We keep losing belt-axis and ball-screw jobs because we have no gearbox to put between the servo motor and the machine. I want an inline planetary gearbox, 8:1, sold without a motor, about 1,000 a year. It should give 120 N m continuous and 192 N m peak, with the motor putting in no more than 24.7 N m at that peak and running up to 6,000 rpm. The shaft has to take 1,750 N sideways at its middle and 2,500 N endways. Backlash 0.12 degrees at most. Aim for 15,000 hours, both for the gears at 120 N m with 3,000 rpm in, and for the shaft bearings at full side load and 100 rpm out.

The machine side is fixed: pilot 80 h7, up to 4 mm high, four M10 threads on a 100 circle, and a plain shaft 25 h7 x 50 with its tip 55 mm ahead of the mounting face and an M8 thread in its end. The motor has a 100 mm square flange, a pilot 95 x 3, four M8 screws on a 115 circle and a plain 19 x 40 shaft. Customers fit the motor themselves with ordinary keys. Keep it inside 130 mm square, 200 mm from shaft tip to motor face, and 7 kg. It lives beside machines: IP54, -25 to +90 °C, and nobody will ever regrease it.

We have to make it for under 350 euros, because this is the economy line and buyers compare on price. We're a turning and gear-cutting shop. We can't finish tooth flanks after hardening, so that work goes out, and one fitter with a press builds the lot.

---

**What the loads come to**

At 192 N m out, an 8:1 ratio needs 24 N m in, so the 24.7 N m limit leaves 2.8% for all losses. That points to a single stage. Two stages would also need a second carrier disc and gear row, about 34 mm more on a box that comes out at 176.5, so 211 against a limit of 200.

In one stage with a fixed ring, the ratio is 1 + ring/sun. I take a 12-tooth sun, 36-tooth planets and an 84-tooth ring: 1 + 84/12 = 8. Sun and ring add up to 96, which divides by three, so three planets space evenly. In module 1 the planets sit 24 mm from the axis. Module 1.25 would be stronger, but its ring roots reach 107 mm. With the centring bore, M8 screws and their counterbores outside that, the body becomes about 136 mm across, over the 130 allowed.

Each planet pin carries 120 / (3 x 0.024) = 1,670 N continuous and 2,670 N at peak. Each sun mesh carries 15 N m / 3 / 6 mm = 830 N continuous. I estimate the sun's flank pressure at 950 MPa continuous and 1,200 at peak, so sun and planets must be case-hardened: 16MnCr5, hobbed, then honed outside. The ring's flanks curve with the planets' and see less than half that, so tempered 42CrMo4 with nitrided teeth will do.

The price decides for spur teeth. Helical ones run more quietly, but they tip the planets on their pins, push the sun endways and rule out a straight broach for the ring. Spur planets need only thin stamped washers.

**Backlash**

Every tooth is thinned by 0.016, so each mesh has 0.032 of play. With the input held, a planet's centre can move by the average of its two meshes, 0.032, plus 0.010 in the needles: 0.042 / 24 = 0.10 degrees. That leaves little for tolerance. The planets' bores are therefore ground to JS5, the needles are bought sorted within 0.002, and the three planets of a set are matched. I expect about one box in a hundred to need a thicker set at the final check.

**Housing**

I could press a toothed ring into an aluminium housing. At 90 °C, though, aluminium outgrows a 96 mm steel ring by 96 x 11.5e-6 x 70 = 0.08 mm, which eats the fit that holds the torque. So the ring gear is itself the middle of the housing, 115 across and 43 long, between a ductile iron flange and an aluminium motor adapter. The flange is EN-GJS-400-15, blackened and oiled like the ring, and the adapter is 6061-T6. Both are cut from bar. Spigots of 88.02 in ground 88 bores centre them, and a dowel at each joint sets the angle.

Four M8 screws at 27 N m give about 17 kN each, so even at a friction of 0.15 the front joint holds 4 x 17 kN x 0.15 x 49.5 mm = 500 N m. Their heads must sink below the mounting face between the M10 threads. On a 99 circle, the 14 mm counterbores leave a wall of 1 mm to the rim, and the threads stay 1.5 mm from the ring's bore. That is tight on both sides.

A round adapter would need about 131 mm to put 4 mm of metal outside the motor's M8 threads. A 115 square has the metal in its corners, where the threads are.

**Holding the shaft straight**

The side load acts 30 mm ahead of the mounting face. Two bearings in the flange have their centres at 8 and 27 mm depth, so the front one carries 1,750 x 57 / 19 = 5,250 N. A 6207 (35 x 72 x 17, about 25.5 kN) lasts (25.5 / 5.25)³ = 115 million turns, or 19,000 hours at 100 rpm. A 6007, at about 16 kN, lasts under 5,000. The 72 mm outside still fits within the 80 pilot.

Taper rollers would be stiffer, but they are open and need a separate shaft seal. Sealed ball bearings cost less and close the front by themselves. Left with their clearance, they would let the carrier tip further than the 0.049 mm that the meshes allow. So I preload them back to back. The outer rings bear on a 2 mm web in the flange, and the inner rings on a spacer ground about 0.25 thinner. A picked shim and a circlip lock the stack. I estimate 1,500 N of preload, and that full side load then moves the planets 0.018 mm at 20 °C and 0.020 mm at 90 °C.

The flange is iron for the sake of these bearings. In aluminium, even seats drawn 0.05 tight would let go at 78 °C, and the loosest permitted pair near 50 °C. Full side load would move the planets 0.043 mm at 90 °C, and full inward thrust on top would use up their room. Ductile iron expands within 1e-6 per degree of the bearings, so at 90 °C the seats lose at most 72 x 1e-6 x 70 = 0.005 of grip, and the loosest pair has 0.013. Iron is also stiffer and passes about 0.64 of the fit on to the raceways, against 0.44 in aluminium. Seats drawn 0.035 tight therefore take 0.035 x 0.64 = 0.022 of the bearings' clearance, which suits the spacer's 0.25.

The side load acts 47.5 mm ahead of the middle of the two bearings, and the planets lie 42 mm behind it. With full inward thrust as well, at 90 °C, I estimate that the pair resists tipping with 145 N m per milliradian. The planets then move 1,750 N x 0.0475 m / 145 x 42 mm / 1,000 = 0.024 mm, half of their room.

Shaft and carrier are one forging in 42CrMo4. At the root of the 25 mm end, the peak torque gives 63 MPa of shear and the side load 29 MPa of bending. Doubled for the notch at the fillet, they combine to 226 MPa, where tempered 42CrMo4 endures about 400.

The pins overhang from the carrier disc. A second plate would support their far ends, but it adds a machined part, webs between the planets and more length. A 16 mm pin sees 2,670 N x 10.6 mm / 402 mm³ = 70 MPa. With a quarter more for uneven sharing, and twice that at the edge of the press fit, it is 175 MPa against 500 or more for hardened 100Cr6, so the plate isn't needed. The cost is a slight tilt under load, which a crown on the honed flanks takes up. Needle cages, 16 x 22 x 20, run directly on the hardened pins. At 18 kN, with a quarter added for uneven sharing, they last about 25,000 hours at 3,000 rpm in.

**Gripping a plain motor shaft**

The hub rides in one sealed 6006. A wave spring pushes the bearing back against its retaining ring, so a warm motor shaft can grow 0.5 mm toward the gears. Four slit fingers close on the 19 mm shaft under a collar with one M6 screw. At 16 N m the screw pulls 13 kN, and the collar's hinge raises that to about 22 kN on the shaft: 2 x 0.15 x 22 kN x 9.5 mm = 63 N m before the spread of pressure round the bore helps. I expect about 85. Two holes balance the collar for 6,000 rpm. The key reaches the screw through a plugged hole in the adapter's side.

The sun is a separate part with a 10 mm shank pressed into the hub. Cut in one piece, hub and sun would all have to be case-hardening steel, and the fingers would have to be kept soft.

There are no cables or hoses.

**Building it**

1. Press the pins into the carrier and the rear bearing onto the shaft. Load the planets with washers, cages and circlips, then slide on the ground spacer.
2. Warm the flange to 120 °C, when its seats open by 0.08 against an overlap of 0.046 at most, and drop the shaft in. Add the front bearing, shim and circlip.
3. Draw the ring home over the planets.
4. Build hub, sun, bearing and collar into the adapter, grease the gears, turn the sun into mesh and bolt up.

With the motor off, four M6 screws open the gear room again, but the output bearings come out only with heat and a press.

**Check against the brief**

- Size: met, 115 square of 130 and 176.5 long of 200. Mass: met, 6.9 kg of 7. The iron flange accounts for 0.195 dm³ x 4.4 kg/dm³ = 0.9 kg more than an aluminium one.
- Machine and motor interfaces: met. Pilot 80 h7 x 4, four M10 on 100, shaft 25 h7 x 50 with its tip at 55 and an M8 thread; for the motor, a 95 F7 recess 4 deep, four M8 on 115 and a 19 F7 bore.
- Peak torque: met by calculation for pins, shaft, joints and clamp. Tooth flanks are to be tested.
- 24.7 N m at the input: missed by a hair on my estimates, and to be tested. I allow 2% for the meshes and 1% for needles and seals, which makes 24 / (0.98 x 0.99) = 24.74 N m. The drag must come down, first at the input bearing's rubbing seals.
- 6,000 rpm and greasing for life: to be tested, for heat, balance and wear.
- Backlash: to be tested on every box; 0.10 degrees as designed.
- Life: to be tested. By calculation the front shaft bearing lasts 19,000 hours, leaving out preload, and the planets' needles 25,000. I have no figure for the teeth. Their flanks and roots, and the bearing with its preload, must be calculated before release.
- Shaft loads: met by calculation, each alone and both together. Thrust and preload put at most 4,000 N on the circlip, whose groove takes about 17,000, and 0.6 x 5,250 + 0.5 x 4,000 = 5,150 N is less than the front bearing's side load, so that load counts: 5,250 N of its static 15,300. At 90 °C full side load and full inward thrust move the planets 0.024 of the 0.049 mm that the meshes allow. That rests on an estimated stiffness, so it is to be tested warm.
- -25 to +90 °C: met by calculation for the output bearing seats, where the loosest permitted pair keeps 0.013 - 0.005 = 0.008 mm of grip at 90 °C. The whole box is to be tested at both ends of the range.
- IP54: to be tested. On the motor side it depends on the customer laying sealant under the motor flange. The brief gives customers only keys, so you must tell me whether sealant is allowed; if not, the adapter needs a gasket.
- 350 euros: not costed. Parts, outside work and fitting are still to be priced at 1,000 a year. Spur teeth, sealed ball bearings, one carrier disc and housings cut from stock serve it. The hand-fitted spacer and shim work against it, and so do the iron flange and its blackening.

design.py (build123d, millimetres) builds the pieces and their assembly, and ends with product, the parts list, where each made piece names the folder of its shop programs. Its other words: bodies: what moves as one, the first standing still; joins: how the copies of a body hold; joints: a tree, each at 0 in the pose drawn; flexible: thin and springy; couples: gears, screws, belts and cables; order: each copy with the way it comes from, and how far; show: about six seconds of the product at work; stands: false if it is held, hung or bolted down; mounted: what a wall, door or bench holds; planet: wheels on a carrier; part_of: the larger machine; carries: the load of its use; yearly: how many are made in a year; spec: the ratings, loads, sizes and flows of such a product; tools: tool points with their payload; tolerances: datums, sizes and fits that matter, by piece.

FILE: design.py
"""Inline planetary gearbox, size 120, ratio 8:1, for a servo motor of flange size 100.

Each round piece is built about its own Z axis, which points from the output to the motor.
A name that ends in _AT is a depth behind the mounting face.
"""

from math import acos, cos, hypot, pi, radians, sin, tan

from build123d import *


BODY_D = 115
EDGE = 0.2  # edge break on the outside of the housing
LEAD = 0.5  # lead-in chamfer
SMALL_LEAD = 0.3
RELIEF_W, RELIEF_DEPTH = 1.5, 0.2  # run-out for the grinding wheel at a shoulder
PITCH = {6: 1.0, 8: 1.25, 10: 1.5}  # ISO metric coarse
TAP_DRILL = {6: 5, 8: 6.8, 10: 8.5}
CLEARANCE = {6: 6.6, 8: 8.4}  # ISO 273; fine under the M8 heads, which leaves them more to bear on
SOCKET = {6: 5, 8: 6}  # ISO 4762, across flats
HEAD_D = {6: 10, 8: 13}
POINT_ANGLE = 140

# Bought bearings: bore, outside, width, inner shoulder, outer shoulder, seal rim and how deep it lies, ball, number of balls
OUTPUT_BEARING = dict(bore=35, d=72, w=17, inner=48, outer=60, rim=68, sunk=0, ball=11, balls=9)  # 6207-2RS C4
INPUT_BEARING = dict(bore=30, d=55, w=13, inner=38, outer=47, rim=50, sunk=0.3, ball=7, balls=11)  # 6006-2RS
SEAL_DISH = 0.4
SEAL_T, BALL_CAGE_W, BALL_CAGE_T, BALL_PLAY = 1.4, 2, 1.5, 0.02
RACEWAY = 0.52  # a raceway's radius, in ball diameters
CAGE_BORE, CAGE_D, CAGE_W, NEEDLES, NEEDLE_L = 16, 22, 20, 13, 17  # needle cage K16x22x20, C 18 kN: over 20,000 h at 120 N m and 3000 rpm
JOURNAL_OVER = 0.01  # k5 under an inner ring
OUTPUT_SEAT_D = OUTPUT_BEARING["d"] - 0.035  # P6, shrunk on at 120 C and tight beyond 90 C; in iron it takes 0.022 of the C4 clearance of 0.037
INPUT_SEAT_D = INPUT_BEARING["d"] + 0.02  # G6, so that the outer ring slides
NEEDLE_PLAY = 0.01  # off the pin
NEEDLE_SORT = 0.002  # the needles are at most this much under size and the planet's bore is JS5, since their play is backlash

# Bought retaining rings: thickness, groove diameter and width, widest band, lug height, plier hole
OUTPUT_CLIP = dict(t=1.5, groove=33, w=1.6, band=3.9, lug=5.6, hole=2.5)  # DIN 471, 35
HUB_CLIP = dict(t=1.5, groove=28.6, w=1.6, band=3.5, lug=5.0, hole=2.0)  # DIN 471, 30
COLLAR_CLIP = dict(t=1.2, groove=23.9, w=1.3, band=3.0, lug=4.4, hole=2.0)  # DIN 471, 25
PIN_CLIP = dict(t=1.0, groove=15.2, w=1.1, band=2.2, lug=3.7, hole=1.7)  # DIN 471, 16
ADAPTER_CLIP = dict(t=2.0, groove=58, w=2.15, band=5.0, lug=6.8, hole=2.5)  # DIN 472, 55

# Gearing, greased for life: 1 + 84 / 12 = 8; the three planets are matched within 0.003 of tooth thickness
# 0.032 of play in each mesh and the needles' play make 0.10 degrees at the output, and leave the carrier 0.049 of room sideways
# The ring's teeth are nitrided
MODULE, PRESSURE_ANGLE = 1, 20
SUN_TEETH, PLANET_TEETH, PLANETS = 12, 36, 3
RING_TEETH = SUN_TEETH + 2 * PLANET_TEETH
SHIFT = 0.4  # plus on the sun, minus on planets and ring
THINNING = 0.016  # off every tooth
SPAN_LIMIT = 0.004  # plus or minus, over the honed teeth
FLANK_GRADE, CROWN, TIP_RELIEF = 6, 0.004, 0.008  # of the honed flanks, to ISO 1328; crown and relief are not drawn
ORBIT_R = MODULE * (SUN_TEETH + PLANET_TEETH) / 2
RATIO = 1 + RING_TEETH / SUN_TEETH
FIRST_PLANET = 270
SUN_D = MODULE * (SUN_TEETH + 2 + 2 * SHIFT)
PLANET_D = MODULE * (PLANET_TEETH + 2 - 2 * SHIFT)
RING_TIP_D = 82  # tips cut back to clear the planets' root fillets
RING_ROOT_D = MODULE * (RING_TEETH + 2.5 - 2 * SHIFT)

# Output flange: size 120 output face, pilot 80 h7 and four M10 on a 100 circle
FLANGE_L, PILOT_D, PILOT_H = 31, 80, 4
PILOT_BORE, PILOT_BORE_DEPTH = 73, 3
FRONT_BEARING_AT = -0.5
BOLT_R, BOLTS = 50, 4
MOUNT_M, MOUNT_ANGLE = 10, 45
MOUNT_DEPTH = 16
FRONT_M, FRONT_BORE_D, FRONT_BORE_DEPTH = 8, 14, 12.5
FRONT_BOLT_R = 49.5  # just inside the mounting circle, so that the counterbores leave a wall of 1 to the rim
FRONT_SCREW_L, FRONT_TAP_DEPTH = 30, 15

# Output bearings, back to back: the outer rings bear on a web in the flange, and the inner rings on a thinner spacer
WEB_T, WEB_BORE = 2, 65
TAKE_UP = 0.25  # the spacer is ground to suit, for 1500 N of preload: 1750 N moves the planets 0.018 at 20 C and 0.020 at 90 C, or 0.024 with full inward thrust
SPACER_D, SPACER_T, SPACER_PLAY = 45, WEB_T - TAKE_UP, 0.1
SHIM_D, SHIM_T = 45, 0.3  # DIN 988, black; picked within 0.02 to fill the gap under the circlip while the press holds the stack shut

# Housing joints: spigots 88.02 js6 in 88 H6, which the screws draw in once a dowel ISO 2338 has found its hole
SPIGOT_D, SPIGOT_OVER = 88, 0.02
FLANGE_SPIGOT_L, ADAPTER_SPIGOT_L = 8, 3.5
CARRIER_ROOM_D = 78
# O-rings squeezed 20%: one round the flange's spigot, and one in the adapter's face, which leaves its spigot a whole land
ORING_BORE, FACE_ORING_BORE, ORING_CORD = 85, 89, 1.5
ORING_GROOVE_DEPTH, ORING_GROOVE_W, ORING_LAND = 1.2, 2, 3.5
ORING_GROOVE_D = SPIGOT_D - 2 * ORING_GROOVE_DEPTH
DOWEL_D, DOWEL_L = 5, 16
FRONT_DOWEL_ANGLE, REAR_DOWEL_ANGLE = 67.5, 255
DOWEL_SEAT, DOWEL_DRILL, DOWEL_DRILL_DEPTH = 7, 4.8, 8
DOWEL_SLIP_D, DOWEL_SLIP_DEPTH = 5.1, 10

# Ring gear
RING_L = 43
RING_TEETH_FROM, RING_TEETH_TO = 13, 39
RING_LEAD, RING_LEAD_ANGLE = 0.4, 30  # the slope lets the O-ring in at the front; the rear has a plain chamfer
REAR_M, REAR_BOLT_R, REAR_SCREW_L, REAR_TAP_DEPTH = 6, 51.5, 40, 13  # 9 N m with thread lock
REAR_ANGLE = 33  # the counterbores open into the motor's pilot, so they lie wholly under its flange of 100, which is set on sealant

# Output shaft, 25 h7 x 50, in one piece with the planet carrier
SHAFT_D, SHAFT_L, SHAFT_REACH = 25, 50, 55
SHAFT_CHAMFER, SHAFT_FILLET = 0.8, 0.8
CENTRE_M, CENTRE_MOUTH, CENTRE_ANGLE = 8, 12.2, 60  # DIN 332-D
CENTRE_DEPTH = 19
SHOULDER_D = 43
CARRIER_D, CARRIER_T, CARRIER_GAP = 76, 13, 0.5
SUN_ROOM_D, SUN_ROOM_DEPTH = 18, 2
CARRIER_CENTRE, SUN_CENTRE = 5, 3  # mouths of the centres for hobbing and grinding

# Planets and their pins
PLANET_W, PLANET_FLOAT = CAGE_W, 0.1  # the washers guide planet and cage alike
PIN_D, PIN_L = CAGE_BORE - NEEDLE_PLAY, 35.5  # one diameter from end to end: 70 MPa of bending at 192 N m
PIN_PRESS, PIN_SEAT_L, PIN_VENT_D = 0.05, 12, 4  # pressed to the floor of a vented hole, whose grip doesn't open at 192 N m
PIN_SEAT_D = PIN_D - PIN_PRESS
WASHER_D, WASHER_BORE, WASHER_T = 26, 16.2, 0.5

# Sun and clamping hub; the shank is pressed in dry until the teeth meet the nose, and holds the reversing peak torque at its least interference
SUN_W, SHANK_D, SHANK_L, SHANK_PRESS = 21.5, 10, 10.5, 0.04
SHANK_FILLET, SEAT_LEAD = 0.5, 0.6  # the ground fillet lies in the seat's lead-in
NOSE_D, NOSE_L = 21, 3.5
HUB_SHOULDER_D, HUB_SHOULDER_L = 36, 2.5
NECK_D, NECK_L, BEAD_D, BEAD_L = 23.5, 5.5, 28, 1  # the four fingers bend in the thin neck
SLEEVE_L = 18  # the slack collar is captive on it, between the bead and a circlip
MOTOR_SHAFT_D, MOTOR_SHAFT_PLAY = 19, 0.03  # F7 for a motor shaft 19 x 40
SLIT_W, HUB_SLIT_L = 2, 23

# Clamp collar; two holes balance it, and the one opposite the screw leaves a hinge
COLLAR_D, COLLAR_BORE, COLLAR_W, COLLAR_PLAY, COLLAR_FLOAT = 55, 25, 15, 0.02, 0.1
CLAMP_M, CLAMP_SCREW_L, CLAMP_OFFSET, CLAMP_SEAT = 6, 25, 18, 8  # grade 12.9 at 16 N m with thread lock: it holds about 85 N m
BALANCE_D, TRIM_D, BALANCE_R = 10, 6.8, 19
M6_BORE_D = 11

# Motor adapter
ADAPTER_L, ADAPTER_CORNER_D = 47.5, 145
PIN_ROOM_D, WALL_T, WALL_BORE = 76, 3.5, 46
COLLAR_ROOM_D, COLLAR_ROOM_FROM = 64, 23.5
REAR_SEAT = 30  # from the front face to the screw heads
MOTOR_PILOT_D, MOTOR_PILOT_DEPTH = 95.05, 4  # IEC 60072 flange 115: F7 for a pilot of 95, four M8 on a 115 circle
MOTOR_BOLT_R, MOTOR_M, MOTOR_TAP_DEPTH = 57.5, 8, 16
ACCESS_D, ACCESS_BORE_D, ACCESS_BORE_DEPTH = 10, 16, 1.5  # a blade gets under the plug's rim
PLUG_D, PLUG_T, PLUG_L, PLUG_SHANK_D = 13, 1.2, 7, 10.4  # soft, and squeezed in its hole
SPRING_D, SPRING_BORE, SPRING_T, SPRING_WAVES = 54.5, 47, 0.5, 4
SPRING_ROOM = 1  # it gives as the motor shaft warms, and is flat before the hub can reach the planets
SPRING_BITE = 0.2  # it is 1.8 high when free and presses with about 70 N

# The stack along the axis behind the front bearing
WEB_AT = FRONT_BEARING_AT + OUTPUT_BEARING["w"]
REAR_BEARING_AT = WEB_AT + WEB_T
CARRIER_ROOM_AT = REAR_BEARING_AT + OUTPUT_BEARING["w"]
FRONT_INNER_AT = FRONT_BEARING_AT + TAKE_UP / 2
SHIM_AT = FRONT_INNER_AT - SHIM_T
OUTPUT_CLIP_AT = SHIM_AT - OUTPUT_CLIP["t"]
SPACER_AT = FRONT_INNER_AT + OUTPUT_BEARING["w"]
REAR_INNER_AT = SPACER_AT + SPACER_T
SHOULDER_AT = REAR_INNER_AT + OUTPUT_BEARING["w"]
CARRIER_AT = CARRIER_ROOM_AT + CARRIER_GAP
CARRIER_BACK_AT = CARRIER_AT + CARRIER_T
PLANET_AT = CARRIER_BACK_AT + WASHER_T + PLANET_FLOAT
REAR_WASHER_AT = PLANET_AT + PLANET_W + PLANET_FLOAT
PIN_AT = CARRIER_BACK_AT - PIN_SEAT_L
PIN_CLIP_AT = REAR_WASHER_AT + WASHER_T
ADAPTER_AT = FLANGE_L + RING_L
SPRING_AT = ADAPTER_AT + WALL_T
INPUT_BEARING_AT = SPRING_AT + SPRING_ROOM
ADAPTER_CLIP_AT = INPUT_BEARING_AT + INPUT_BEARING["w"]
SUN_AT = CARRIER_BACK_AT
HUB_AT = SUN_AT + SUN_W
COLLAR_AT = ADAPTER_CLIP_AT + HUB_SHOULDER_L + NECK_L
CLAMP_AT = COLLAR_AT + COLLAR_W / 2
COLLAR_CLIP_AT = COLLAR_AT + COLLAR_W + COLLAR_FLOAT
HUB_L = COLLAR_AT + SLEEVE_L - HUB_AT
MOTOR_FACE_AT = ADAPTER_AT + ADAPTER_L

BASE, TOP = (Align.CENTER, Align.CENTER, Align.MIN), (Align.CENTER, Align.CENTER, Align.MAX)


def polar(r, degrees):
    return r * cos(radians(degrees)), r * sin(radians(degrees))


def barrel(d, z0, z1, mode=Mode.ADD):
    """A cylinder on the axis, from z0 to z1."""
    with Locations((0, 0, z0)):
        Cylinder(d / 2, z1 - z0, align=BASE, mode=mode)


def groove(d0, d1, z0, z1):
    """A square groove round the axis."""
    with BuildSketch(Plane.XZ) as section:
        with Locations((d0 / 2, z0)):
            Rectangle((d1 - d0) / 2, z1 - z0, align=Align.MIN)
    revolve(section.sketch, Axis.Z, mode=Mode.SUBTRACT)


def rims(piece, *places):
    """The round edges about the axis at these (diameter, z)."""
    return [e for e in piece.edges().filter_by(GeomType.CIRCLE) for d, z in places
            if abs(2 * e.radius - d) < 1e-3 and (e.arc_center - Vector(0, 0, z)).length < 1e-3]


def drill_depth(m, depth):
    """How deep the full diameter of the tap drill goes under a thread."""
    return round(depth + 3 * PITCH[m])


def drill_point(d):
    return d / 2 / tan(radians(POINT_ANGLE / 2))


def blind_hole(d, depth, mouth=0.0, core=None, core_depth=None):
    """The tool body of a chamfered blind hole that runs down from z = 0, with a narrower drilled end if it is tapped or reamed."""
    core, core_depth = core or d, core_depth or depth
    outline = [(0, 0), (d / 2 + mouth, 0), (d / 2, -mouth), (d / 2, -depth), (core / 2, -depth),
               (core / 2, -core_depth), (0, -core_depth - drill_point(core))]
    with BuildPart(mode=Mode.PRIVATE) as hole:
        with BuildSketch(Plane.XZ):
            Polygon(*dict.fromkeys(outline), align=None)
        revolve(axis=Axis.Z)
    return hole.part


def tapped_hole(m, depth, mouth=0.0):
    return blind_hole(m, depth, mouth, TAP_DRILL[m], drill_depth(m, depth))


def centre_depth(mouth):
    return mouth / 2 / tan(radians(CENTRE_ANGLE / 2))


def centre_hole(mouth):
    """The tool body of a centre that runs down from z = 0."""
    with BuildPart(mode=Mode.PRIVATE) as cone:
        Cone(0, mouth / 2, centre_depth(mouth), align=TOP)
    return cone.part


def front(z):
    """A face at z that looks toward the output; angles on it count the other way."""
    return Plane((0, 0, z), x_dir=(1, 0, 0), z_dir=(0, 0, -1))


def back(z):
    return Plane.XY.offset(z)


def half_tooth(r, teeth, shift, thinning):
    """Half the angle, in degrees, that an involute tooth takes at radius r."""
    alpha = radians(PRESSURE_ANGLE)
    roll = acos(MODULE * teeth / 2 * cos(alpha) / r)
    return ((pi / 2 + 2 * shift * tan(alpha) - thinning / MODULE) / teeth + tan(alpha) - alpha - tan(roll) + roll) * 180 / pi


def hobbed_gap(teeth, shift):
    """The gap between two teeth of an outer gear, about +X: involute flanks on a round root."""
    alpha, pitch_r = radians(PRESSURE_ANGLE), MODULE * teeth / 2
    root_r, past_r = pitch_r + MODULE * (shift - 1.25), pitch_r + MODULE * (shift + 1.1)
    form_r = hypot(pitch_r * cos(alpha), pitch_r * sin(alpha) - MODULE * (1 - shift) / sin(alpha))
    radii = [form_r + (past_r - form_r) * (k / 6) ** 1.5 for k in range(7)]
    flank = [polar(r, 180 / teeth - half_tooth(r, teeth, shift, THINNING)) for r in radii]
    other = [(x, -y) for x, y in flank]
    with BuildSketch(mode=Mode.PRIVATE) as gap:
        with BuildLine():
            ThreePointArc(other[0], (root_r, 0), flank[0])
            Spline(flank)
            Polyline(flank[-1], (past_r + MODULE, 0), other[-1])
            Spline(other)
        make_face()
    return gap.sketch


def ring_flank():
    """One flank of a gap in the ring gear, about +X, from inside the tips to the root fillet."""
    r0, r1 = RING_TIP_D / 2 - 0.1, RING_ROOT_D / 2 - 0.2 * MODULE
    return [polar(r, half_tooth(r, RING_TEETH, -SHIFT, -THINNING)) for r in (r0, (r0 + r1) / 2, r1)]


def ring_gap():
    flank = ring_flank()
    other = [(x, -y) for x, y in flank]
    with BuildSketch(mode=Mode.PRIVATE) as gap:
        with BuildLine():
            ThreePointArc(flank)
            ThreePointArc(flank[-1], (RING_ROOT_D / 2, 0), other[-1])
            ThreePointArc(other)
            Line(other[0], flank[0])
        make_face()
    return gap.sketch


def cut_teeth(gap, teeth, z0, z1):
    """Cuts all gaps from z0 to z1, with a tooth on +X."""
    with BuildSketch(Plane.XY.offset(z0)) as gaps:
        with PolarLocations(0, teeth, 180 / teeth):
            add(gap)
    extrude(gaps.sketch, z1 - z0, dir=(0, 0, 1), mode=Mode.SUBTRACT)


def make_output_flange():
    """Origin: the middle of the mounting face."""
    bore, spigot_d, end = OUTPUT_SEAT_D, SPIGOT_D + SPIGOT_OVER, FLANGE_L + FLANGE_SPIGOT_L
    with BuildPart() as flange:
        barrel(BODY_D, 0, FLANGE_L)
        barrel(PILOT_D, -PILOT_H, 0)
        barrel(spigot_d, FLANGE_L, end)
        barrel(bore, -PILOT_H, WEB_AT, Mode.SUBTRACT)
        barrel(WEB_BORE, WEB_AT, REAR_BEARING_AT, Mode.SUBTRACT)
        barrel(bore, REAR_BEARING_AT, CARRIER_ROOM_AT, Mode.SUBTRACT)
        barrel(CARRIER_ROOM_D, CARRIER_ROOM_AT, end, Mode.SUBTRACT)
        barrel(PILOT_BORE, -PILOT_H, PILOT_BORE_DEPTH - PILOT_H, Mode.SUBTRACT)
        with Locations(front(PILOT_BORE_DEPTH - PILOT_H)):
            CounterSinkHole(bore / 2, PILOT_BORE / 2, 2 * LEAD, 90)
        chamfer(rims(flange, (BODY_D, 0), (BODY_D, FLANGE_L), (PILOT_BORE, -PILOT_H)), EDGE)
        chamfer(rims(flange, (PILOT_D, -PILOT_H)), SMALL_LEAD)
        chamfer(rims(flange, (bore, CARRIER_ROOM_AT), (CARRIER_ROOM_D, end), (spigot_d, end)), LEAD)
        groove(ORING_GROOVE_D, spigot_d, end - ORING_LAND - ORING_GROOVE_W, end - ORING_LAND)
        with Locations(front(0)):
            with PolarLocations(FRONT_BOLT_R, BOLTS):
                CounterBoreHole(CLEARANCE[FRONT_M] / 2, FRONT_BORE_D / 2, FRONT_BORE_DEPTH, FLANGE_L)
            with PolarLocations(BOLT_R, BOLTS, MOUNT_ANGLE):
                add(tapped_hole(MOUNT_M, MOUNT_DEPTH), mode=Mode.SUBTRACT)
        with Locations(back(FLANGE_L)), PolarLocations(BOLT_R, 1, FRONT_DOWEL_ANGLE):
            add(blind_hole(DOWEL_SLIP_D, DOWEL_SLIP_DEPTH, SMALL_LEAD), mode=Mode.SUBTRACT)
    return flange.part


def make_ring_gear():
    """Origin: the middle of its front face."""
    with BuildPart() as ring:
        barrel(BODY_D, 0, RING_L)
        barrel(RING_TIP_D, 0, RING_L, Mode.SUBTRACT)
        barrel(SPIGOT_D, 0, RING_TEETH_FROM, Mode.SUBTRACT)
        barrel(SPIGOT_D, RING_TEETH_TO, RING_L, Mode.SUBTRACT)
        chamfer(rims(ring, (BODY_D, 0), (BODY_D, RING_L)), EDGE)
        chamfer(rims(ring, (SPIGOT_D, RING_L)), RING_LEAD)
        with Locations(front(0)):
            Cone(SPIGOT_D / 2, SPIGOT_D / 2 + RING_LEAD, RING_LEAD / tan(radians(RING_LEAD_ANGLE)), align=TOP, mode=Mode.SUBTRACT)
        chamfer(rims(ring, (RING_TIP_D, RING_TEETH_FROM), (RING_TIP_D, RING_TEETH_TO)), LEAD)
        dowel_hole = blind_hole(DOWEL_D, DOWEL_SEAT, SMALL_LEAD, DOWEL_DRILL, DOWEL_DRILL_DEPTH)
        with Locations(front(0)):
            with PolarLocations(FRONT_BOLT_R, BOLTS):
                add(tapped_hole(FRONT_M, FRONT_TAP_DEPTH, SMALL_LEAD), mode=Mode.SUBTRACT)
            with PolarLocations(BOLT_R, 1, -FRONT_DOWEL_ANGLE):
                add(dowel_hole, mode=Mode.SUBTRACT)
        with Locations(back(RING_L)):
            with PolarLocations(REAR_BOLT_R, BOLTS, REAR_ANGLE):
                add(tapped_hole(REAR_M, REAR_TAP_DEPTH, SMALL_LEAD), mode=Mode.SUBTRACT)
            with PolarLocations(REAR_BOLT_R, 1, REAR_DOWEL_ANGLE):
                add(dowel_hole, mode=Mode.SUBTRACT)
        cut_teeth(ring_gap(), RING_TEETH, RING_TEETH_FROM, RING_TEETH_TO)
    return ring.part


def make_motor_adapter():
    """Origin: the middle of the face that meets the ring gear."""
    seat, spigot_d, tip = INPUT_SEAT_D, SPIGOT_D + SPIGOT_OVER, -ADAPTER_SPIGOT_L
    recess = ADAPTER_L - MOTOR_PILOT_DEPTH
    clip_back = ADAPTER_CLIP_AT - ADAPTER_AT + ADAPTER_CLIP["t"]
    with BuildPart() as adapter:
        with BuildSketch():
            Rectangle(BODY_D, BODY_D)
            Circle(ADAPTER_CORNER_D / 2, mode=Mode.INTERSECT)
        extrude(amount=ADAPTER_L)
        chamfer(adapter.edges().filter_by(Plane.XY), EDGE)
        barrel(spigot_d, tip, 0)
        barrel(PIN_ROOM_D, tip, 0, Mode.SUBTRACT)
        barrel(WALL_BORE, 0, WALL_T, Mode.SUBTRACT)
        barrel(seat, WALL_T, COLLAR_ROOM_FROM, Mode.SUBTRACT)
        barrel(COLLAR_ROOM_D, COLLAR_ROOM_FROM, recess, Mode.SUBTRACT)
        barrel(MOTOR_PILOT_D, recess, ADAPTER_L, Mode.SUBTRACT)
        chamfer(rims(adapter, (PIN_ROOM_D, tip), (WALL_BORE, 0), (seat, COLLAR_ROOM_FROM),
                     (COLLAR_ROOM_D, recess), (MOTOR_PILOT_D, ADAPTER_L)), LEAD)
        chamfer(rims(adapter, (spigot_d, tip)), SMALL_LEAD)
        groove(FACE_ORING_BORE, FACE_ORING_BORE + 2 * ORING_GROOVE_W, 0, ORING_GROOVE_DEPTH)
        groove(seat, ADAPTER_CLIP["groove"], clip_back - ADAPTER_CLIP["w"], clip_back)
        with Locations(back(ADAPTER_L)):
            with PolarLocations(REAR_BOLT_R, BOLTS, REAR_ANGLE):
                CounterBoreHole(CLEARANCE[REAR_M] / 2, M6_BORE_D / 2, ADAPTER_L - REAR_SEAT, ADAPTER_L)
            with PolarLocations(MOTOR_BOLT_R, BOLTS, MOUNT_ANGLE):
                add(tapped_hole(MOTOR_M, MOTOR_TAP_DEPTH, SMALL_LEAD), mode=Mode.SUBTRACT)
        with Locations(front(0)), PolarLocations(REAR_BOLT_R, 1, -REAR_DOWEL_ANGLE):
            add(blind_hole(DOWEL_SLIP_D, DOWEL_SLIP_DEPTH, SMALL_LEAD), mode=Mode.SUBTRACT)
        with Locations(Plane((-BODY_D / 2, CLAMP_OFFSET, CLAMP_AT - ADAPTER_AT), z_dir=(-1, 0, 0))):
            CounterBoreHole(ACCESS_D / 2, ACCESS_BORE_D / 2, ACCESS_BORE_DEPTH, BODY_D / 2)
    return adapter.part


def make_output_shaft():
    """Origin: on the axis, in the plane of the mounting face."""
    journal, tip = OUTPUT_BEARING["bore"] + JOURNAL_OVER, -SHAFT_REACH
    collar = tip + SHAFT_L
    with BuildPart() as shaft:
        barrel(SHAFT_D, tip, collar)
        barrel(journal, collar, SHOULDER_AT)
        barrel(SHOULDER_D, SHOULDER_AT, CARRIER_AT)
        barrel(CARRIER_D, CARRIER_AT, CARRIER_BACK_AT)
        barrel(SUN_ROOM_D, CARRIER_BACK_AT - SUN_ROOM_DEPTH, CARRIER_BACK_AT, Mode.SUBTRACT)
        chamfer(rims(shaft, (SHAFT_D, tip)), SHAFT_CHAMFER)
        fillet(rims(shaft, (SHAFT_D, collar)), SHAFT_FILLET)
        chamfer(rims(shaft, (journal, collar)), SMALL_LEAD)
        chamfer(rims(shaft, (CARRIER_D, CARRIER_AT), (CARRIER_D, CARRIER_BACK_AT)), LEAD)
        groove(OUTPUT_CLIP["groove"], journal, OUTPUT_CLIP_AT, OUTPUT_CLIP_AT + OUTPUT_CLIP["w"])
        groove(OUTPUT_BEARING["bore"] - 2 * RELIEF_DEPTH, journal, SHOULDER_AT - RELIEF_W, SHOULDER_AT)
        with Locations(front(tip)):
            add(tapped_hole(CENTRE_M, CENTRE_DEPTH), mode=Mode.SUBTRACT)
            CounterSinkHole(CENTRE_M / 2, CENTRE_MOUTH / 2, CENTRE_DEPTH, CENTRE_ANGLE)
        with Locations(back(CARRIER_BACK_AT - SUN_ROOM_DEPTH)):
            add(centre_hole(CARRIER_CENTRE), mode=Mode.SUBTRACT)
        with Locations(back(CARRIER_BACK_AT)), PolarLocations(ORBIT_R, PLANETS, FIRST_PLANET):
            CounterSinkHole(PIN_SEAT_D / 2, PIN_SEAT_D / 2 + SMALL_LEAD, PIN_SEAT_L, 90)
            Hole(PIN_VENT_D / 2, CARRIER_T)
    return shaft.part


def make_planet_pin():
    """Origin: the end that is pressed into the carrier."""
    clip = PIN_CLIP_AT - PIN_AT
    with BuildPart() as pin:
        barrel(PIN_D, 0, PIN_L)
        chamfer(rims(pin, (PIN_D, 0)), LEAD)
        chamfer(rims(pin, (PIN_D, PIN_L)), SMALL_LEAD)
        groove(PIN_CLIP["groove"], PIN_D, clip, clip + PIN_CLIP["w"])
    return pin.part


def make_planet_gear():
    with BuildPart() as planet:
        barrel(PLANET_D, 0, PLANET_W)
        barrel(CAGE_D, 0, PLANET_W, Mode.SUBTRACT)
        chamfer(rims(planet, (PLANET_D, 0), (PLANET_D, PLANET_W)), LEAD)
        chamfer(rims(planet, (CAGE_D, 0), (CAGE_D, PLANET_W)), SMALL_LEAD)
        cut_teeth(hobbed_gap(PLANET_TEETH, -SHIFT), PLANET_TEETH, 0, PLANET_W)
    return planet.part


def make_thrust_washer():
    with BuildPart() as washer:
        with BuildSketch():
            Circle(WASHER_D / 2)
            Circle(WASHER_BORE / 2, mode=Mode.SUBTRACT)
        extrude(amount=WASHER_T)
    return washer.part


def make_sun_pinion():
    """Origin: its free end. The shank lies under the roots, so the hob runs out over it."""
    shank, end = SHANK_D + SHANK_PRESS, SUN_W + SHANK_L
    with BuildPart() as sun:
        barrel(SUN_D, 0, SUN_W)
        barrel(shank, SUN_W, end)
        chamfer(rims(sun, (SUN_D, 0)), LEAD)
        chamfer(rims(sun, (shank, end)), SMALL_LEAD)
        fillet(rims(sun, (shank, SUN_W)), SHANK_FILLET)
        with Locations(front(0), back(end)):
            add(centre_hole(SUN_CENTRE), mode=Mode.SUBTRACT)
        cut_teeth(hobbed_gap(SUN_TEETH, SHIFT), SUN_TEETH, 0, SUN_W + SHANK_FILLET)
    return sun.part


def make_clamping_hub():
    """Origin: the face of its nose."""
    journal, sleeve, bore = INPUT_BEARING["bore"] + JOURNAL_OVER, COLLAR_BORE - COLLAR_PLAY, MOTOR_SHAFT_D + MOTOR_SHAFT_PLAY
    clip, shoulder, collar = INPUT_BEARING_AT - HUB_AT, ADAPTER_CLIP_AT - HUB_AT, COLLAR_AT - HUB_AT
    neck, collar_clip = shoulder + HUB_SHOULDER_L, COLLAR_CLIP_AT - HUB_AT
    with BuildPart() as hub:
        barrel(NOSE_D, 0, NOSE_L)
        barrel(journal, NOSE_L, shoulder)
        barrel(HUB_SHOULDER_D, shoulder, neck)
        barrel(NECK_D, neck, collar - BEAD_L)
        barrel(BEAD_D, collar - BEAD_L, collar)
        barrel(sleeve, collar, HUB_L)
        barrel(SHANK_D, 0, SHANK_L, Mode.SUBTRACT)
        barrel(bore, SHANK_L, HUB_L, Mode.SUBTRACT)
        chamfer(rims(hub, (NOSE_D, 0), (journal, NOSE_L), (HUB_SHOULDER_D, neck), (sleeve, HUB_L), (bore, HUB_L)), LEAD)
        chamfer(rims(hub, (SHANK_D, 0)), SEAT_LEAD)
        groove(COLLAR_CLIP["groove"], sleeve, collar_clip, collar_clip + COLLAR_CLIP["w"])
        groove(HUB_CLIP["groove"], journal, clip - HUB_CLIP["w"], clip)
        groove(INPUT_BEARING["bore"] - 2 * RELIEF_DEPTH, journal, shoulder - RELIEF_W, shoulder)
        with Locations((0, 0, HUB_L - HUB_SLIT_L)), PolarLocations(0, 2, angular_range=180):
            Box(SLIT_W, HUB_SHOULDER_D, HUB_SLIT_L, align=BASE, mode=Mode.SUBTRACT)
    return hub.part


def make_clamp_collar():
    with BuildPart() as collar:
        barrel(COLLAR_D, 0, COLLAR_W)
        barrel(COLLAR_BORE, 0, COLLAR_W, Mode.SUBTRACT)
        chamfer(rims(collar, (COLLAR_D, 0), (COLLAR_D, COLLAR_W), (COLLAR_BORE, 0), (COLLAR_BORE, COLLAR_W)), LEAD)
        with BuildSketch():
            with Locations((0, -BALANCE_R)):
                Circle(BALANCE_D / 2)
                Rectangle(SLIT_W, COLLAR_D, align=(Align.CENTER, Align.MIN))
            with Locations((BALANCE_R, 0)):
                Circle(TRIM_D / 2)
        extrude(amount=COLLAR_W, mode=Mode.SUBTRACT)
        with Locations(Plane((-COLLAR_D / 2, CLAMP_OFFSET, COLLAR_W / 2), z_dir=(-1, 0, 0))):
            CounterBoreHole(CLEARANCE[CLAMP_M] / 2, M6_BORE_D / 2, COLLAR_D / 2 - CLAMP_SEAT, COLLAR_D / 2)
            Hole(CLAMP_M / 2, COLLAR_D)
    return collar.part


def make_bearing_spacer():
    """Thinner than the web between the outer rings, so that it sets the preload."""
    bore = OUTPUT_BEARING["bore"] + SPACER_PLAY
    with BuildPart() as spacer:
        barrel(SPACER_D, 0, SPACER_T)
        barrel(bore, 0, SPACER_T, Mode.SUBTRACT)
        chamfer(rims(spacer, (SPACER_D, SPACER_T), (bore, SPACER_T)), SMALL_LEAD)
    return spacer.part


# Bought parts


def ball_circle(size):
    return (size["inner"] + size["outer"]) / 4


def raceway(size, side):
    """A groove a little flatter than the balls; side is 1 in an inner ring and -1 in an outer one."""
    r = RACEWAY * size["ball"]
    with Locations((0, 0, size["w"] / 2)):
        Torus(ball_circle(size) + side * (r - size["ball"] / 2), r, mode=Mode.SUBTRACT)


def make_outer_ring(size):
    with BuildPart() as ring:
        barrel(size["d"], 0, size["w"])
        barrel(size["outer"], 0, size["w"], Mode.SUBTRACT)
        barrel(size["rim"], 0, SEAL_T, Mode.SUBTRACT)
        barrel(size["rim"], size["w"] - SEAL_T, size["w"], Mode.SUBTRACT)
        chamfer(rims(ring, (size["d"], 0), (size["d"], size["w"])), SMALL_LEAD)
        raceway(size, -1)
    return ring.part


def make_inner_ring(size):
    with BuildPart() as ring:
        barrel(size["inner"], 0, size["w"])
        barrel(size["bore"], 0, size["w"], Mode.SUBTRACT)
        chamfer(rims(ring, (size["bore"], 0), (size["bore"], size["w"])), SMALL_LEAD)
        raceway(size, 1)
    return ring.part


def make_ball_set(size):
    """The balls in their cage."""
    r, middle = ball_circle(size), size["w"] / 2
    with BuildPart() as balls:
        with Locations((0, 0, middle)):
            Cylinder(r + BALL_CAGE_W / 2, BALL_CAGE_T)
            Cylinder(r - BALL_CAGE_W / 2, BALL_CAGE_T, mode=Mode.SUBTRACT)
        with Locations((0, 0, middle)), PolarLocations(r, size["balls"]):
            Sphere((size["ball"] - BALL_PLAY) / 2)
    return balls.part


def make_bearing_seal(size):
    """Origin: the bearing's face. The rim snaps into the outer ring, and the lip rides on the inner one."""
    with BuildPart() as seal:
        barrel(size["rim"], size["sunk"], SEAL_T)
        barrel(size["outer"], 0, size["sunk"] + SEAL_DISH, Mode.SUBTRACT)
        barrel(size["inner"], 0, SEAL_T, Mode.SUBTRACT)
    return seal.part


def make_needle_cage():
    r, needle, rim = (CAGE_BORE + CAGE_D) / 4, (CAGE_D - CAGE_BORE) / 2, (CAGE_W - NEEDLE_L) / 2
    with BuildPart() as cage:
        barrel(2 * r + needle / 2, 0, CAGE_W)
        barrel(2 * r - needle / 2, 0, CAGE_W, Mode.SUBTRACT)
        with Locations((0, 0, rim)), PolarLocations(r, NEEDLES):
            Cylinder(needle / 2, NEEDLE_L, align=BASE)
    return cage.part


def make_shaft_circlip(size):
    """DIN 471, as it sits in its groove, lugs toward +Y."""
    r, taper, gap, lug_w = size["groove"] / 2, size["band"] / 4, 1.2 * size["hole"], 2 * size["hole"]
    with BuildPart() as clip:
        with BuildSketch():
            with Locations((0, -taper)):
                Circle(r + size["band"] - taper)
            Rectangle(gap + 2 * lug_w, r + size["lug"], align=(Align.CENTER, Align.MIN))
            Circle(r, mode=Mode.SUBTRACT)
            Rectangle(gap, 2 * r, align=(Align.CENTER, Align.MIN), mode=Mode.SUBTRACT)
            with Locations((0, r + size["lug"] / 2)), GridLocations(gap + lug_w, 0, 2, 1):
                Circle(size["hole"] / 2, mode=Mode.SUBTRACT)
        extrude(amount=size["t"])
    return clip.part


def make_bore_circlip(size):
    """DIN 472, as it sits in its groove, lugs toward +Y."""
    r, taper, gap, lug_w = size["groove"] / 2, size["band"] / 4, 5 * size["hole"], 2 * size["hole"]
    with BuildPart() as clip:
        with BuildSketch():
            Circle(r)
            with Locations((0, taper)):
                Circle(r - size["band"] + taper, mode=Mode.SUBTRACT)
            with Locations((0, r - size["lug"] - taper)):
                Rectangle(gap + 2 * lug_w, size["lug"], align=(Align.CENTER, Align.MIN))
            Circle(r, mode=Mode.INTERSECT)
            Rectangle(gap, r, align=(Align.CENTER, Align.MIN), mode=Mode.SUBTRACT)
            with Locations((0, r - size["lug"] + size["hole"] / 2)), GridLocations(gap + lug_w, 0, 2, 1):
                Circle(size["hole"] / 2, mode=Mode.SUBTRACT)
        extrude(amount=size["t"])
    return clip.part


def make_shim():
    with BuildPart() as shim:
        barrel(SHIM_D, 0, SHIM_T)
        barrel(OUTPUT_BEARING["bore"] + SPACER_PLAY, 0, SHIM_T, Mode.SUBTRACT)
    return shim.part


def make_wave_spring():
    """Drawn a little higher than its room, into the ring that it presses."""
    rise, steps = SPRING_ROOM + SPRING_BITE - SPRING_T, 12 * SPRING_WAVES
    with BuildLine() as waves:
        for d in (SPRING_BORE, SPRING_D):
            Spline([(*polar(d / 2, 360 * k / steps), rise * sin(pi * SPRING_WAVES * k / steps) ** 2) for k in range(steps)], periodic=True)
    with BuildPart() as spring:
        add(Solid.extrude(Face.make_surface_from_curves(*waves.edges()), (0, 0, SPRING_T)))
    return spring.part


def make_socket_screw(m, length):
    """ISO 4762."""
    with BuildPart() as screw:
        barrel(HEAD_D[m], 0, m)
        barrel(m, -length, 0)
        chamfer(rims(screw, (HEAD_D[m], m), (m, -length)), m / 10)
        with BuildSketch(back(m)):
            RegularPolygon(SOCKET[m] / 2, 6, major_radius=False, rotation=30)
        extrude(amount=-0.55 * m, mode=Mode.SUBTRACT)
    return screw.part


def make_dowel():
    with BuildPart() as dowel:
        barrel(DOWEL_D, 0, DOWEL_L)
        chamfer(rims(dowel, (DOWEL_D, 0), (DOWEL_D, DOWEL_L)), LEAD)
    return dowel.part


def make_o_ring(bore):
    with BuildPart() as ring:
        Torus((bore + ORING_CORD) / 2, ORING_CORD / 2)
    return ring.part


def make_access_plug():
    """Origin: under its rim."""
    with BuildPart() as plug:
        barrel(PLUG_D, 0, PLUG_T)
        barrel(PLUG_SHANK_D, -PLUG_L, 0)
        chamfer(rims(plug, (PLUG_SHANK_D, -PLUG_L)), LEAD)
        barrel(PLUG_SHANK_D - 3 * PLUG_T, PLUG_T - PLUG_L, PLUG_T, Mode.SUBTRACT)
    return plug.part


AXIS_Z = BODY_D / 2
PLANET_ANGLES = [FIRST_PLANET + 360 * k / PLANETS for k in range(PLANETS)]
FRONT_ANGLES = [360 * k / BOLTS for k in range(BOLTS)]
TURNED_OVER = Rot(180, 0, 0)
FACING_LEFT = Rot(0, -90, 0)


def at(depth, r=0.0, angle=0.0):
    """The place at this depth, r from the axis, with Z toward the motor."""
    return Pos(0, depth, AXIS_Z) * Rot(-90, 0, 0) * Rot(0, 0, angle) * Pos(r, 0, 0)


def point(depth, r=0.0, angle=0.0):
    return [round(v, 4) for v in at(depth, r, angle).position]

if __name__ == "__main__":
    output_bearings, inner_rings = (FRONT_BEARING_AT, REAR_BEARING_AT), (FRONT_INNER_AT, REAR_INNER_AT)
    output_outer, output_inner = make_outer_ring(OUTPUT_BEARING), make_inner_ring(OUTPUT_BEARING)
    output_balls, output_seal = make_ball_set(OUTPUT_BEARING), make_bearing_seal(OUTPUT_BEARING)
    input_seal = make_bearing_seal(INPUT_BEARING)
    pin, planet, washer = make_planet_pin(), make_planet_gear(), make_thrust_washer()
    cage, pin_clip = make_needle_cage(), make_shaft_circlip(PIN_CLIP)
    front_screw, rear_screw = make_socket_screw(FRONT_M, FRONT_SCREW_L), make_socket_screw(REAR_M, REAR_SCREW_L)
    dowel = make_dowel()
    assembly = Compound(children=[
        at(0) * make_output_flange(),  # Output flange-1
        at(FLANGE_L) * make_ring_gear(),  # Ring gear-1
        at(ADAPTER_AT) * make_motor_adapter(),  # Motor adapter-1
        at(0) * make_output_shaft(),  # Output shaft-1
        *[at(PIN_AT, ORBIT_R, a) * pin for a in PLANET_ANGLES],  # Planet pin
        *[at(PLANET_AT, ORBIT_R, a) * Rot(0, 0, 180 / PLANET_TEETH) * planet for a in PLANET_ANGLES],  # Planet gear
        *[at(PLANET_AT + (PLANET_W - CAGE_W) / 2, ORBIT_R, a) * cage for a in PLANET_ANGLES],  # Needle cage
        *[at(y, ORBIT_R, a) * washer for y in (CARRIER_BACK_AT, REAR_WASHER_AT) for a in PLANET_ANGLES],  # Thrust washer
        *[at(PIN_CLIP_AT, ORBIT_R, a) * Rot(0, 0, -90) * pin_clip for a in PLANET_ANGLES],  # Pin circlip
        at(SUN_AT) * make_sun_pinion(),  # Sun pinion-1
        at(HUB_AT) * make_clamping_hub(),  # Clamping hub-1
        at(COLLAR_AT) * make_clamp_collar(),  # Clamp collar-1
        at(CLAMP_AT) * Pos(-CLAMP_SEAT, CLAMP_OFFSET, 0) * FACING_LEFT * make_socket_screw(CLAMP_M, CLAMP_SCREW_L),  # Clamp screw-1
        at(COLLAR_CLIP_AT) * make_shaft_circlip(COLLAR_CLIP),  # Collar circlip-1
        *[at(y) * output_outer for y in output_bearings],  # Output bearing outer ring
        *[at(y) * output_inner for y in inner_rings],  # Output bearing inner ring
        *[at((outer + inner) / 2) * output_balls for outer, inner in zip(output_bearings, inner_rings)],  # Output bearing balls
        *[place * output_seal for y in output_bearings for place in (at(y), at(y + OUTPUT_BEARING["w"]) * TURNED_OVER)],  # Output bearing seal
        at(SPACER_AT) * make_bearing_spacer(),  # Bearing spacer-1
        at(SHIM_AT) * make_shim(),  # Shim-1
        at(OUTPUT_CLIP_AT) * make_shaft_circlip(OUTPUT_CLIP),  # Output circlip-1
        at(INPUT_BEARING_AT) * make_outer_ring(INPUT_BEARING),  # Input bearing outer ring-1
        at(INPUT_BEARING_AT) * make_inner_ring(INPUT_BEARING),  # Input bearing inner ring-1
        at(INPUT_BEARING_AT) * make_ball_set(INPUT_BEARING),  # Input bearing balls-1
        *[place * input_seal for place in (at(INPUT_BEARING_AT), at(ADAPTER_CLIP_AT) * TURNED_OVER)],  # Input bearing seal
        at(INPUT_BEARING_AT - HUB_CLIP["t"]) * make_shaft_circlip(HUB_CLIP),  # Hub circlip-1
        at(ADAPTER_CLIP_AT) * make_bore_circlip(ADAPTER_CLIP),  # Adapter circlip-1
        at(SPRING_AT) * make_wave_spring(),  # Wave spring-1
        *[at(FRONT_BORE_DEPTH) * Pos(*polar(FRONT_BOLT_R, a)) * TURNED_OVER * front_screw for a in FRONT_ANGLES],  # Front screw
        *[at(ADAPTER_AT + REAR_SEAT, REAR_BOLT_R, a + REAR_ANGLE) * rear_screw for a in FRONT_ANGLES],  # Rear screw
        at(FLANGE_L + DOWEL_SEAT - DOWEL_L, BOLT_R, FRONT_DOWEL_ANGLE) * dowel,  # Dowel-1
        at(ADAPTER_AT - DOWEL_SEAT, REAR_BOLT_R, REAR_DOWEL_ANGLE) * dowel,  # Dowel-2
        at(FLANGE_L + FLANGE_SPIGOT_L - ORING_LAND - ORING_GROOVE_W / 2) * make_o_ring(ORING_BORE),  # O-ring-1
        at(ADAPTER_AT + ORING_GROOVE_DEPTH / 2) * make_o_ring(FACE_ORING_BORE),  # Face O-ring-1
        at(CLAMP_AT) * Pos(ACCESS_BORE_DEPTH - BODY_D / 2, CLAMP_OFFSET, 0) * FACING_LEFT * make_access_plug(),  # Access plug-1
    ])


def copies(name, *numbers):
    return [f"{name}-{n}" for n in numbers]


def bearing_parts(name, n):
    return [f"{name} outer ring-{n}", f"{name} inner ring-{n}", f"{name} balls-{n}", *copies(f"{name} seal", 2 * n - 1, 2 * n)]


def put(names, way, travel):
    return {"put": names, "from": way, "travel": travel}


def fit(d, z, size, centre=(0, 0)):
    """The limits of the round face of this diameter at height z in its piece, counted from the size as drawn."""
    return {"at": [round(v, 3) for v in (*centre, z)], "d": round(d, 3), "size": size}


ALONG = FROM_MOTOR = [0, 1, 0]
FROM_OUTPUT, FROM_LEFT = [0, -1, 0], [-1, 0, 0]
EACH_PLANET, EACH_BOLT = range(1, PLANETS + 1), range(1, BOLTS + 1)
OUTPUT_UNIT, INPUT_UNIT = "sealed ball bearing 6207-2RS C4 35x72x17", "sealed ball bearing 6006-2RS 30x55x13"
RADIAL_LOAD, AXIAL_LOAD, PEAK_NM, PEAK_INPUT_NM = 1750, 2500, 192, 24.7  # meshes lose 2%, needles and seals 1%
MID_SHAFT = point(SHAFT_L / 2 - SHAFT_REACH)
JOURNAL_K5, OUTPUT_SEAT_P6 = [-0.008, 0.003], [-0.011, 0.009]  # under and over the drawn size; P6 is opened to what turning holds

# It is sold without a motor, so it has no drives, brake, encoder, board or cable.
product = {
    "name": "Planetary gearbox, size 120, 8:1",
    "yearly": 1000,
    "part_of": "servo axis",
    "stands": False,
    "mounted": ["Output flange-1"],
    "pieces": {
        "Output flange": {"folder": "output_flange", "material": "ductile cast iron EN-GJS-400-15", "finish": "blackened steel"},
        "Ring gear": {"folder": "ring_gear", "material": "alloy steel 42CrMo4", "finish": "blackened steel"},
        "Motor adapter": {"folder": "motor_adapter", "material": "aluminium 6061-T6", "finish": "aluminium"},
        "Output shaft": {"folder": "output_shaft", "material": "alloy steel 42CrMo4", "finish": "steel"},
        "Planet pin": {"folder": "planet_pin", "material": "bearing steel 100Cr6", "finish": "steel"},
        "Planet gear": {"folder": "planet_gear", "material": "case-hardening steel 16MnCr5", "finish": "steel"},
        "Thrust washer": {"folder": "thrust_washer", "material": "spring steel", "finish": "steel"},
        "Sun pinion": {"folder": "sun_pinion", "material": "case-hardening steel 16MnCr5", "finish": "steel"},
        "Clamping hub": {"folder": "clamping_hub", "material": "alloy steel 42CrMo4", "finish": "steel"},
        "Clamp collar": {"folder": "clamp_collar", "material": "alloy steel 42CrMo4", "finish": "blackened steel"},
        "Bearing spacer": {"folder": "bearing_spacer", "material": "steel C45", "finish": "steel"},
        "Output bearing outer ring": {"bought": OUTPUT_UNIT, "material": "bearing steel 100Cr6", "finish": "steel"},
        "Output bearing inner ring": {"bought": OUTPUT_UNIT, "material": "bearing steel 100Cr6", "finish": "blackened steel"},
        "Output bearing balls": {"bought": OUTPUT_UNIT, "material": "bearing steel 100Cr6", "finish": "steel"},
        "Output bearing seal": {"bought": OUTPUT_UNIT, "material": "rubber NBR", "finish": "black rubber"},
        "Input bearing outer ring": {"bought": INPUT_UNIT, "material": "bearing steel 100Cr6", "finish": "steel"},
        "Input bearing inner ring": {"bought": INPUT_UNIT, "material": "bearing steel 100Cr6", "finish": "steel"},
        "Input bearing balls": {"bought": INPUT_UNIT, "material": "bearing steel 100Cr6", "finish": "steel"},
        "Input bearing seal": {"bought": INPUT_UNIT, "material": "rubber NBR", "finish": "black rubber"},
        "Needle cage": {"bought": f"needle roller bearing cage K{CAGE_BORE}x{CAGE_D}x{CAGE_W}, needles sorted 0/-{NEEDLE_SORT}", "material": "bearing steel 100Cr6", "finish": "steel"},
        "Output circlip": {"bought": "circlip DIN 471 35x1.5", "material": "spring steel", "finish": "steel", "flexible": True},
        "Hub circlip": {"bought": "circlip DIN 471 30x1.5", "material": "spring steel", "finish": "blackened steel", "flexible": True},
        "Pin circlip": {"bought": "circlip DIN 471 16x1", "material": "spring steel", "finish": "blackened steel", "flexible": True},
        "Collar circlip": {"bought": "circlip DIN 471 25x1.2", "material": "spring steel", "finish": "blackened steel", "flexible": True},
        "Adapter circlip": {"bought": "circlip DIN 472 55x2", "material": "spring steel", "finish": "blackened steel", "flexible": True},
        "Shim": {"bought": f"shim ring DIN 988 35x{SHIM_D}x{SHIM_T}", "material": "spring steel", "finish": "blackened steel"},
        "Wave spring": {"bought": f"wave spring washer {SPRING_D}x{SPRING_BORE}x{SPRING_T} for a 55 bore", "material": "spring steel", "finish": "blackened steel", "flexible": True},
        "Front screw": {"bought": f"ISO4762 M{FRONT_M}x{FRONT_SCREW_L}", "finish": "zinc steel"},
        "Rear screw": {"bought": f"ISO4762 M{REAR_M}x{REAR_SCREW_L}", "finish": "zinc steel"},
        "Clamp screw": {"bought": f"ISO4762 M{CLAMP_M}x{CLAMP_SCREW_L}", "finish": "blackened steel"},
        "Dowel": {"bought": f"ISO2338 {DOWEL_D}x{DOWEL_L}"},
        "O-ring": {"bought": f"ORING {ORING_BORE}x{ORING_CORD}", "material": "rubber NBR"},
        "Face O-ring": {"bought": f"ORING {FACE_ORING_BORE}x{ORING_CORD}", "material": "rubber NBR"},
        "Access plug": {"bought": "closure plug for a 10 hole", "material": "rubber NBR", "finish": "black rubber"},
    },
    # The fits that carry the torque or centre the gears
    "tolerances": {
        "Sun pinion": {"features": [fit(SHANK_D + SHANK_PRESS, SUN_W + SHANK_L / 2, "js5")]},
        "Clamping hub": {"features": [fit(SHANK_D, SHANK_L / 2, "JS5")]},
        "Planet pin": {"features": [fit(PIN_D, PIN_SEAT_L, "js5")]},
        "Planet gear": {"features": [fit(CAGE_D, PLANET_W / 2, "JS5")]},
        "Output shaft": {
            "datums": [[SHOULDER_D / 2 - 1, 0, SHOULDER_AT], [(OUTPUT_BEARING["bore"] + JOURNAL_OVER) / 2, 0, SPACER_AT]],
            "features": [
                fit(OUTPUT_BEARING["bore"] + JOURNAL_OVER, SPACER_AT, JOURNAL_K5),
                *[fit(PIN_SEAT_D, PIN_AT + PIN_SEAT_L / 2, "H6", polar(ORBIT_R, a)) for a in PLANET_ANGLES]]},
        "Output flange": {"features": [
            *[fit(OUTPUT_SEAT_D, z + OUTPUT_BEARING["w"] / 2, OUTPUT_SEAT_P6) for z in (FRONT_BEARING_AT, REAR_BEARING_AT)],
            *[fit(SPIGOT_D + SPIGOT_OVER, z, "js6") for z in (FLANGE_L + LEAD, FLANGE_L + FLANGE_SPIGOT_L - ORING_LAND / 2)]]},
        "Motor adapter": {"features": [fit(SPIGOT_D + SPIGOT_OVER, -ADAPTER_SPIGOT_L / 2, "js6")]},
    },
    "bodies": {
        "housing": ["Output flange-1", "Ring gear-1", "Motor adapter-1"],
        "carrier": ["Output shaft-1", "Output circlip-1", "Bearing spacer-1", "Shim-1",
                    *copies("Output bearing inner ring", 1, 2), *copies("Output bearing balls", 1, 2),
                    *copies("Planet pin", *EACH_PLANET), *copies("Pin circlip", *EACH_PLANET),
                    *copies("Needle cage", *EACH_PLANET), *copies("Thrust washer", *range(1, 2 * PLANETS + 1))],
        "sun": ["Sun pinion-1", "Clamping hub-1", "Clamp collar-1", "Clamp screw-1", "Collar circlip-1", "Hub circlip-1",
                "Input bearing inner ring-1", "Input bearing balls-1"],
        **{f"planet {n}": [f"Planet gear-{n}"] for n in EACH_PLANET},
    },
    "joins": [
        *[[f"Planet pin-{n}", "Output shaft-1", "press"] for n in EACH_PLANET],
        *[[f"Pin circlip-{n}", f"Planet pin-{n}", "snap"] for n in EACH_PLANET],
        *[[f"Output bearing inner ring-{n}", "Output shaft-1", "press"] for n in (1, 2)],
        *[[f"Output bearing outer ring-{n}", "Output flange-1", "press"] for n in (1, 2)],
        *[[f"Dowel-{n}", "Ring gear-1", "press"] for n in (1, 2)],
        ["Output circlip-1", "Output shaft-1", "snap"],
        ["Output flange-1", "Ring gear-1", "press"],
        ["Motor adapter-1", "Ring gear-1", "press"],
        ["Sun pinion-1", "Clamping hub-1", "press"],
        ["Input bearing inner ring-1", "Clamping hub-1", "press"],
        ["Hub circlip-1", "Clamping hub-1", "snap"],
        ["Collar circlip-1", "Clamping hub-1", "snap"],
        ["Adapter circlip-1", "Motor adapter-1", "snap"],
        ["Clamp collar-1", "Clamping hub-1", "clamp"],
        ["Access plug-1", "Motor adapter-1", "press"],
    ],
    "joints": [
        {"name": "input", "type": "hinge", "on": "housing", "moves": "sun", "at": point(INPUT_BEARING_AT + INPUT_BEARING["w"] / 2), "axis": ALONG},
        {"name": "output", "type": "hinge", "on": "housing", "moves": "carrier", "at": point(SPACER_AT), "axis": ALONG},
        *[{"name": f"planet {n}", "type": "hinge", "on": "carrier", "moves": f"planet {n}", "at": point(PLANET_AT + PLANET_W / 2, ORBIT_R, a), "axis": ALONG}
          for n, a in zip(EACH_PLANET, PLANET_ANGLES)],
    ],
    "couples": [
        {"follows": "output", "drive": "input", "ratio": 1 / RATIO, "between": ["Planet gear-1", "Sun pinion-1"], "planet": True},
        *[{"follows": f"planet {n}", "drive": "output", "ratio": -RING_TEETH / PLANET_TEETH, "between": [f"Planet gear-{n}", "Ring gear-1"], "planet": True}
          for n in EACH_PLANET],
    ],
    "tools": [{"on": "Output shaft-1", "at": MID_SHAFT, "payload_kg": round(RADIAL_LOAD / 9.81)}],
    "carries": [{"on": ["Output shaft-1"], "newtons": RADIAL_LOAD}],
    # The rear bearing is pressed on by its inner ring, and both outer rings slip into the flange while it is hot
    # The gears are greased before the input side goes on, and the sun is turned into mesh as it enters
    "order": [
        {"put": ["Output flange-1"]},
        {"group": "planet carrier", "steps": [
            {"put": ["Output shaft-1"]},
            put(copies("Planet pin", *EACH_PLANET), FROM_MOTOR, 20),
            put(bearing_parts("Output bearing", 2), FROM_OUTPUT, 100),
            put(copies("Thrust washer", *EACH_PLANET), FROM_MOTOR, 30),
            put(copies("Needle cage", *EACH_PLANET), FROM_MOTOR, 30),
            put(copies("Planet gear", *EACH_PLANET), FROM_MOTOR, 30),
            put(copies("Thrust washer", *(PLANETS + n for n in EACH_PLANET)), FROM_MOTOR, 10),
            put(copies("Pin circlip", *EACH_PLANET), FROM_MOTOR, 10),
            put(["Bearing spacer-1"], FROM_OUTPUT, 80)]},
        put(["@planet carrier"], FROM_MOTOR, 100),
        put(bearing_parts("Output bearing", 1), FROM_OUTPUT, 80),
        put(["Shim-1"], FROM_OUTPUT, 60),
        put(["Output circlip-1"], FROM_OUTPUT, 60),
        put(["O-ring-1"], FROM_MOTOR, 45),
        {"group": "ring", "steps": [
            {"put": ["Ring gear-1"]},
            put(["Dowel-1"], FROM_OUTPUT, 15),
            put(["Dowel-2"], FROM_MOTOR, 15)]},
        put(["@ring"], FROM_MOTOR, 55),
        put(copies("Front screw", *EACH_BOLT), FROM_OUTPUT, 50),
        {"group": "input shaft", "steps": [
            {"put": ["Clamping hub-1"]},
            put(["Sun pinion-1"], FROM_OUTPUT, 20),
            put(bearing_parts("Input bearing", 1), FROM_OUTPUT, 50),
            put(["Hub circlip-1"], FROM_OUTPUT, 35)]},
        {"group": "collar", "steps": [
            {"put": ["Clamp collar-1"]},
            put(["Clamp screw-1"], FROM_LEFT, 45)]},
        {"group": "input side", "steps": [
            {"put": ["Motor adapter-1"]},
            put(["Wave spring-1"], FROM_MOTOR, 50),
            put(["@input shaft"], FROM_MOTOR, 80),
            put(["Adapter circlip-1"], FROM_MOTOR, 35),
            put(["@collar"], FROM_MOTOR, 30),
            put(["Collar circlip-1"], FROM_MOTOR, 15),
            put(["Access plug-1"], FROM_LEFT, 15),
            put(["Face O-ring-1"], FROM_OUTPUT, 30)]},
        put(["@input side"], FROM_MOTOR, 40),
        put(copies("Rear screw", *EACH_BOLT), FROM_MOTOR, 65),
    ],
    "show": [
        {"move": {"input": 360 * RATIO}, "seconds": 4, "steady": True},
        {"move": {"input": 180 * RATIO}, "seconds": 2},
    ],
    "spec": {
        "size": [BODY_D, SHAFT_REACH + MOTOR_FACE_AT, BODY_D],
        "grams": 6900,
        "ip": 54,
        "mates": [["Output flange-1", "PCD 100"], ["Output flange-1", "M10"], ["Motor adapter-1", "PCD 115"], ["Motor adapter-1", "M8"]],
        "work": [{"drive": "input", "by": "motor", "out": "output", "travel": 360 / RATIO, "newtons": 1000 * PEAK_NM, "rated": 1000 * PEAK_INPUT_NM}],
        "loads": [
            {"on": "Output shaft-1", "newtons": RADIAL_LOAD, "way": [0, 0, -1], "at": MID_SHAFT},
            {"on": "Output shaft-1", "newtons": AXIAL_LOAD, "way": ALONG, "at": point(-SHAFT_REACH)},
            {"joint": "output", "newton_metres": PEAK_NM},
            {"joint": "input", "newton_metres": PEAK_INPUT_NM},
        ],
    },
}
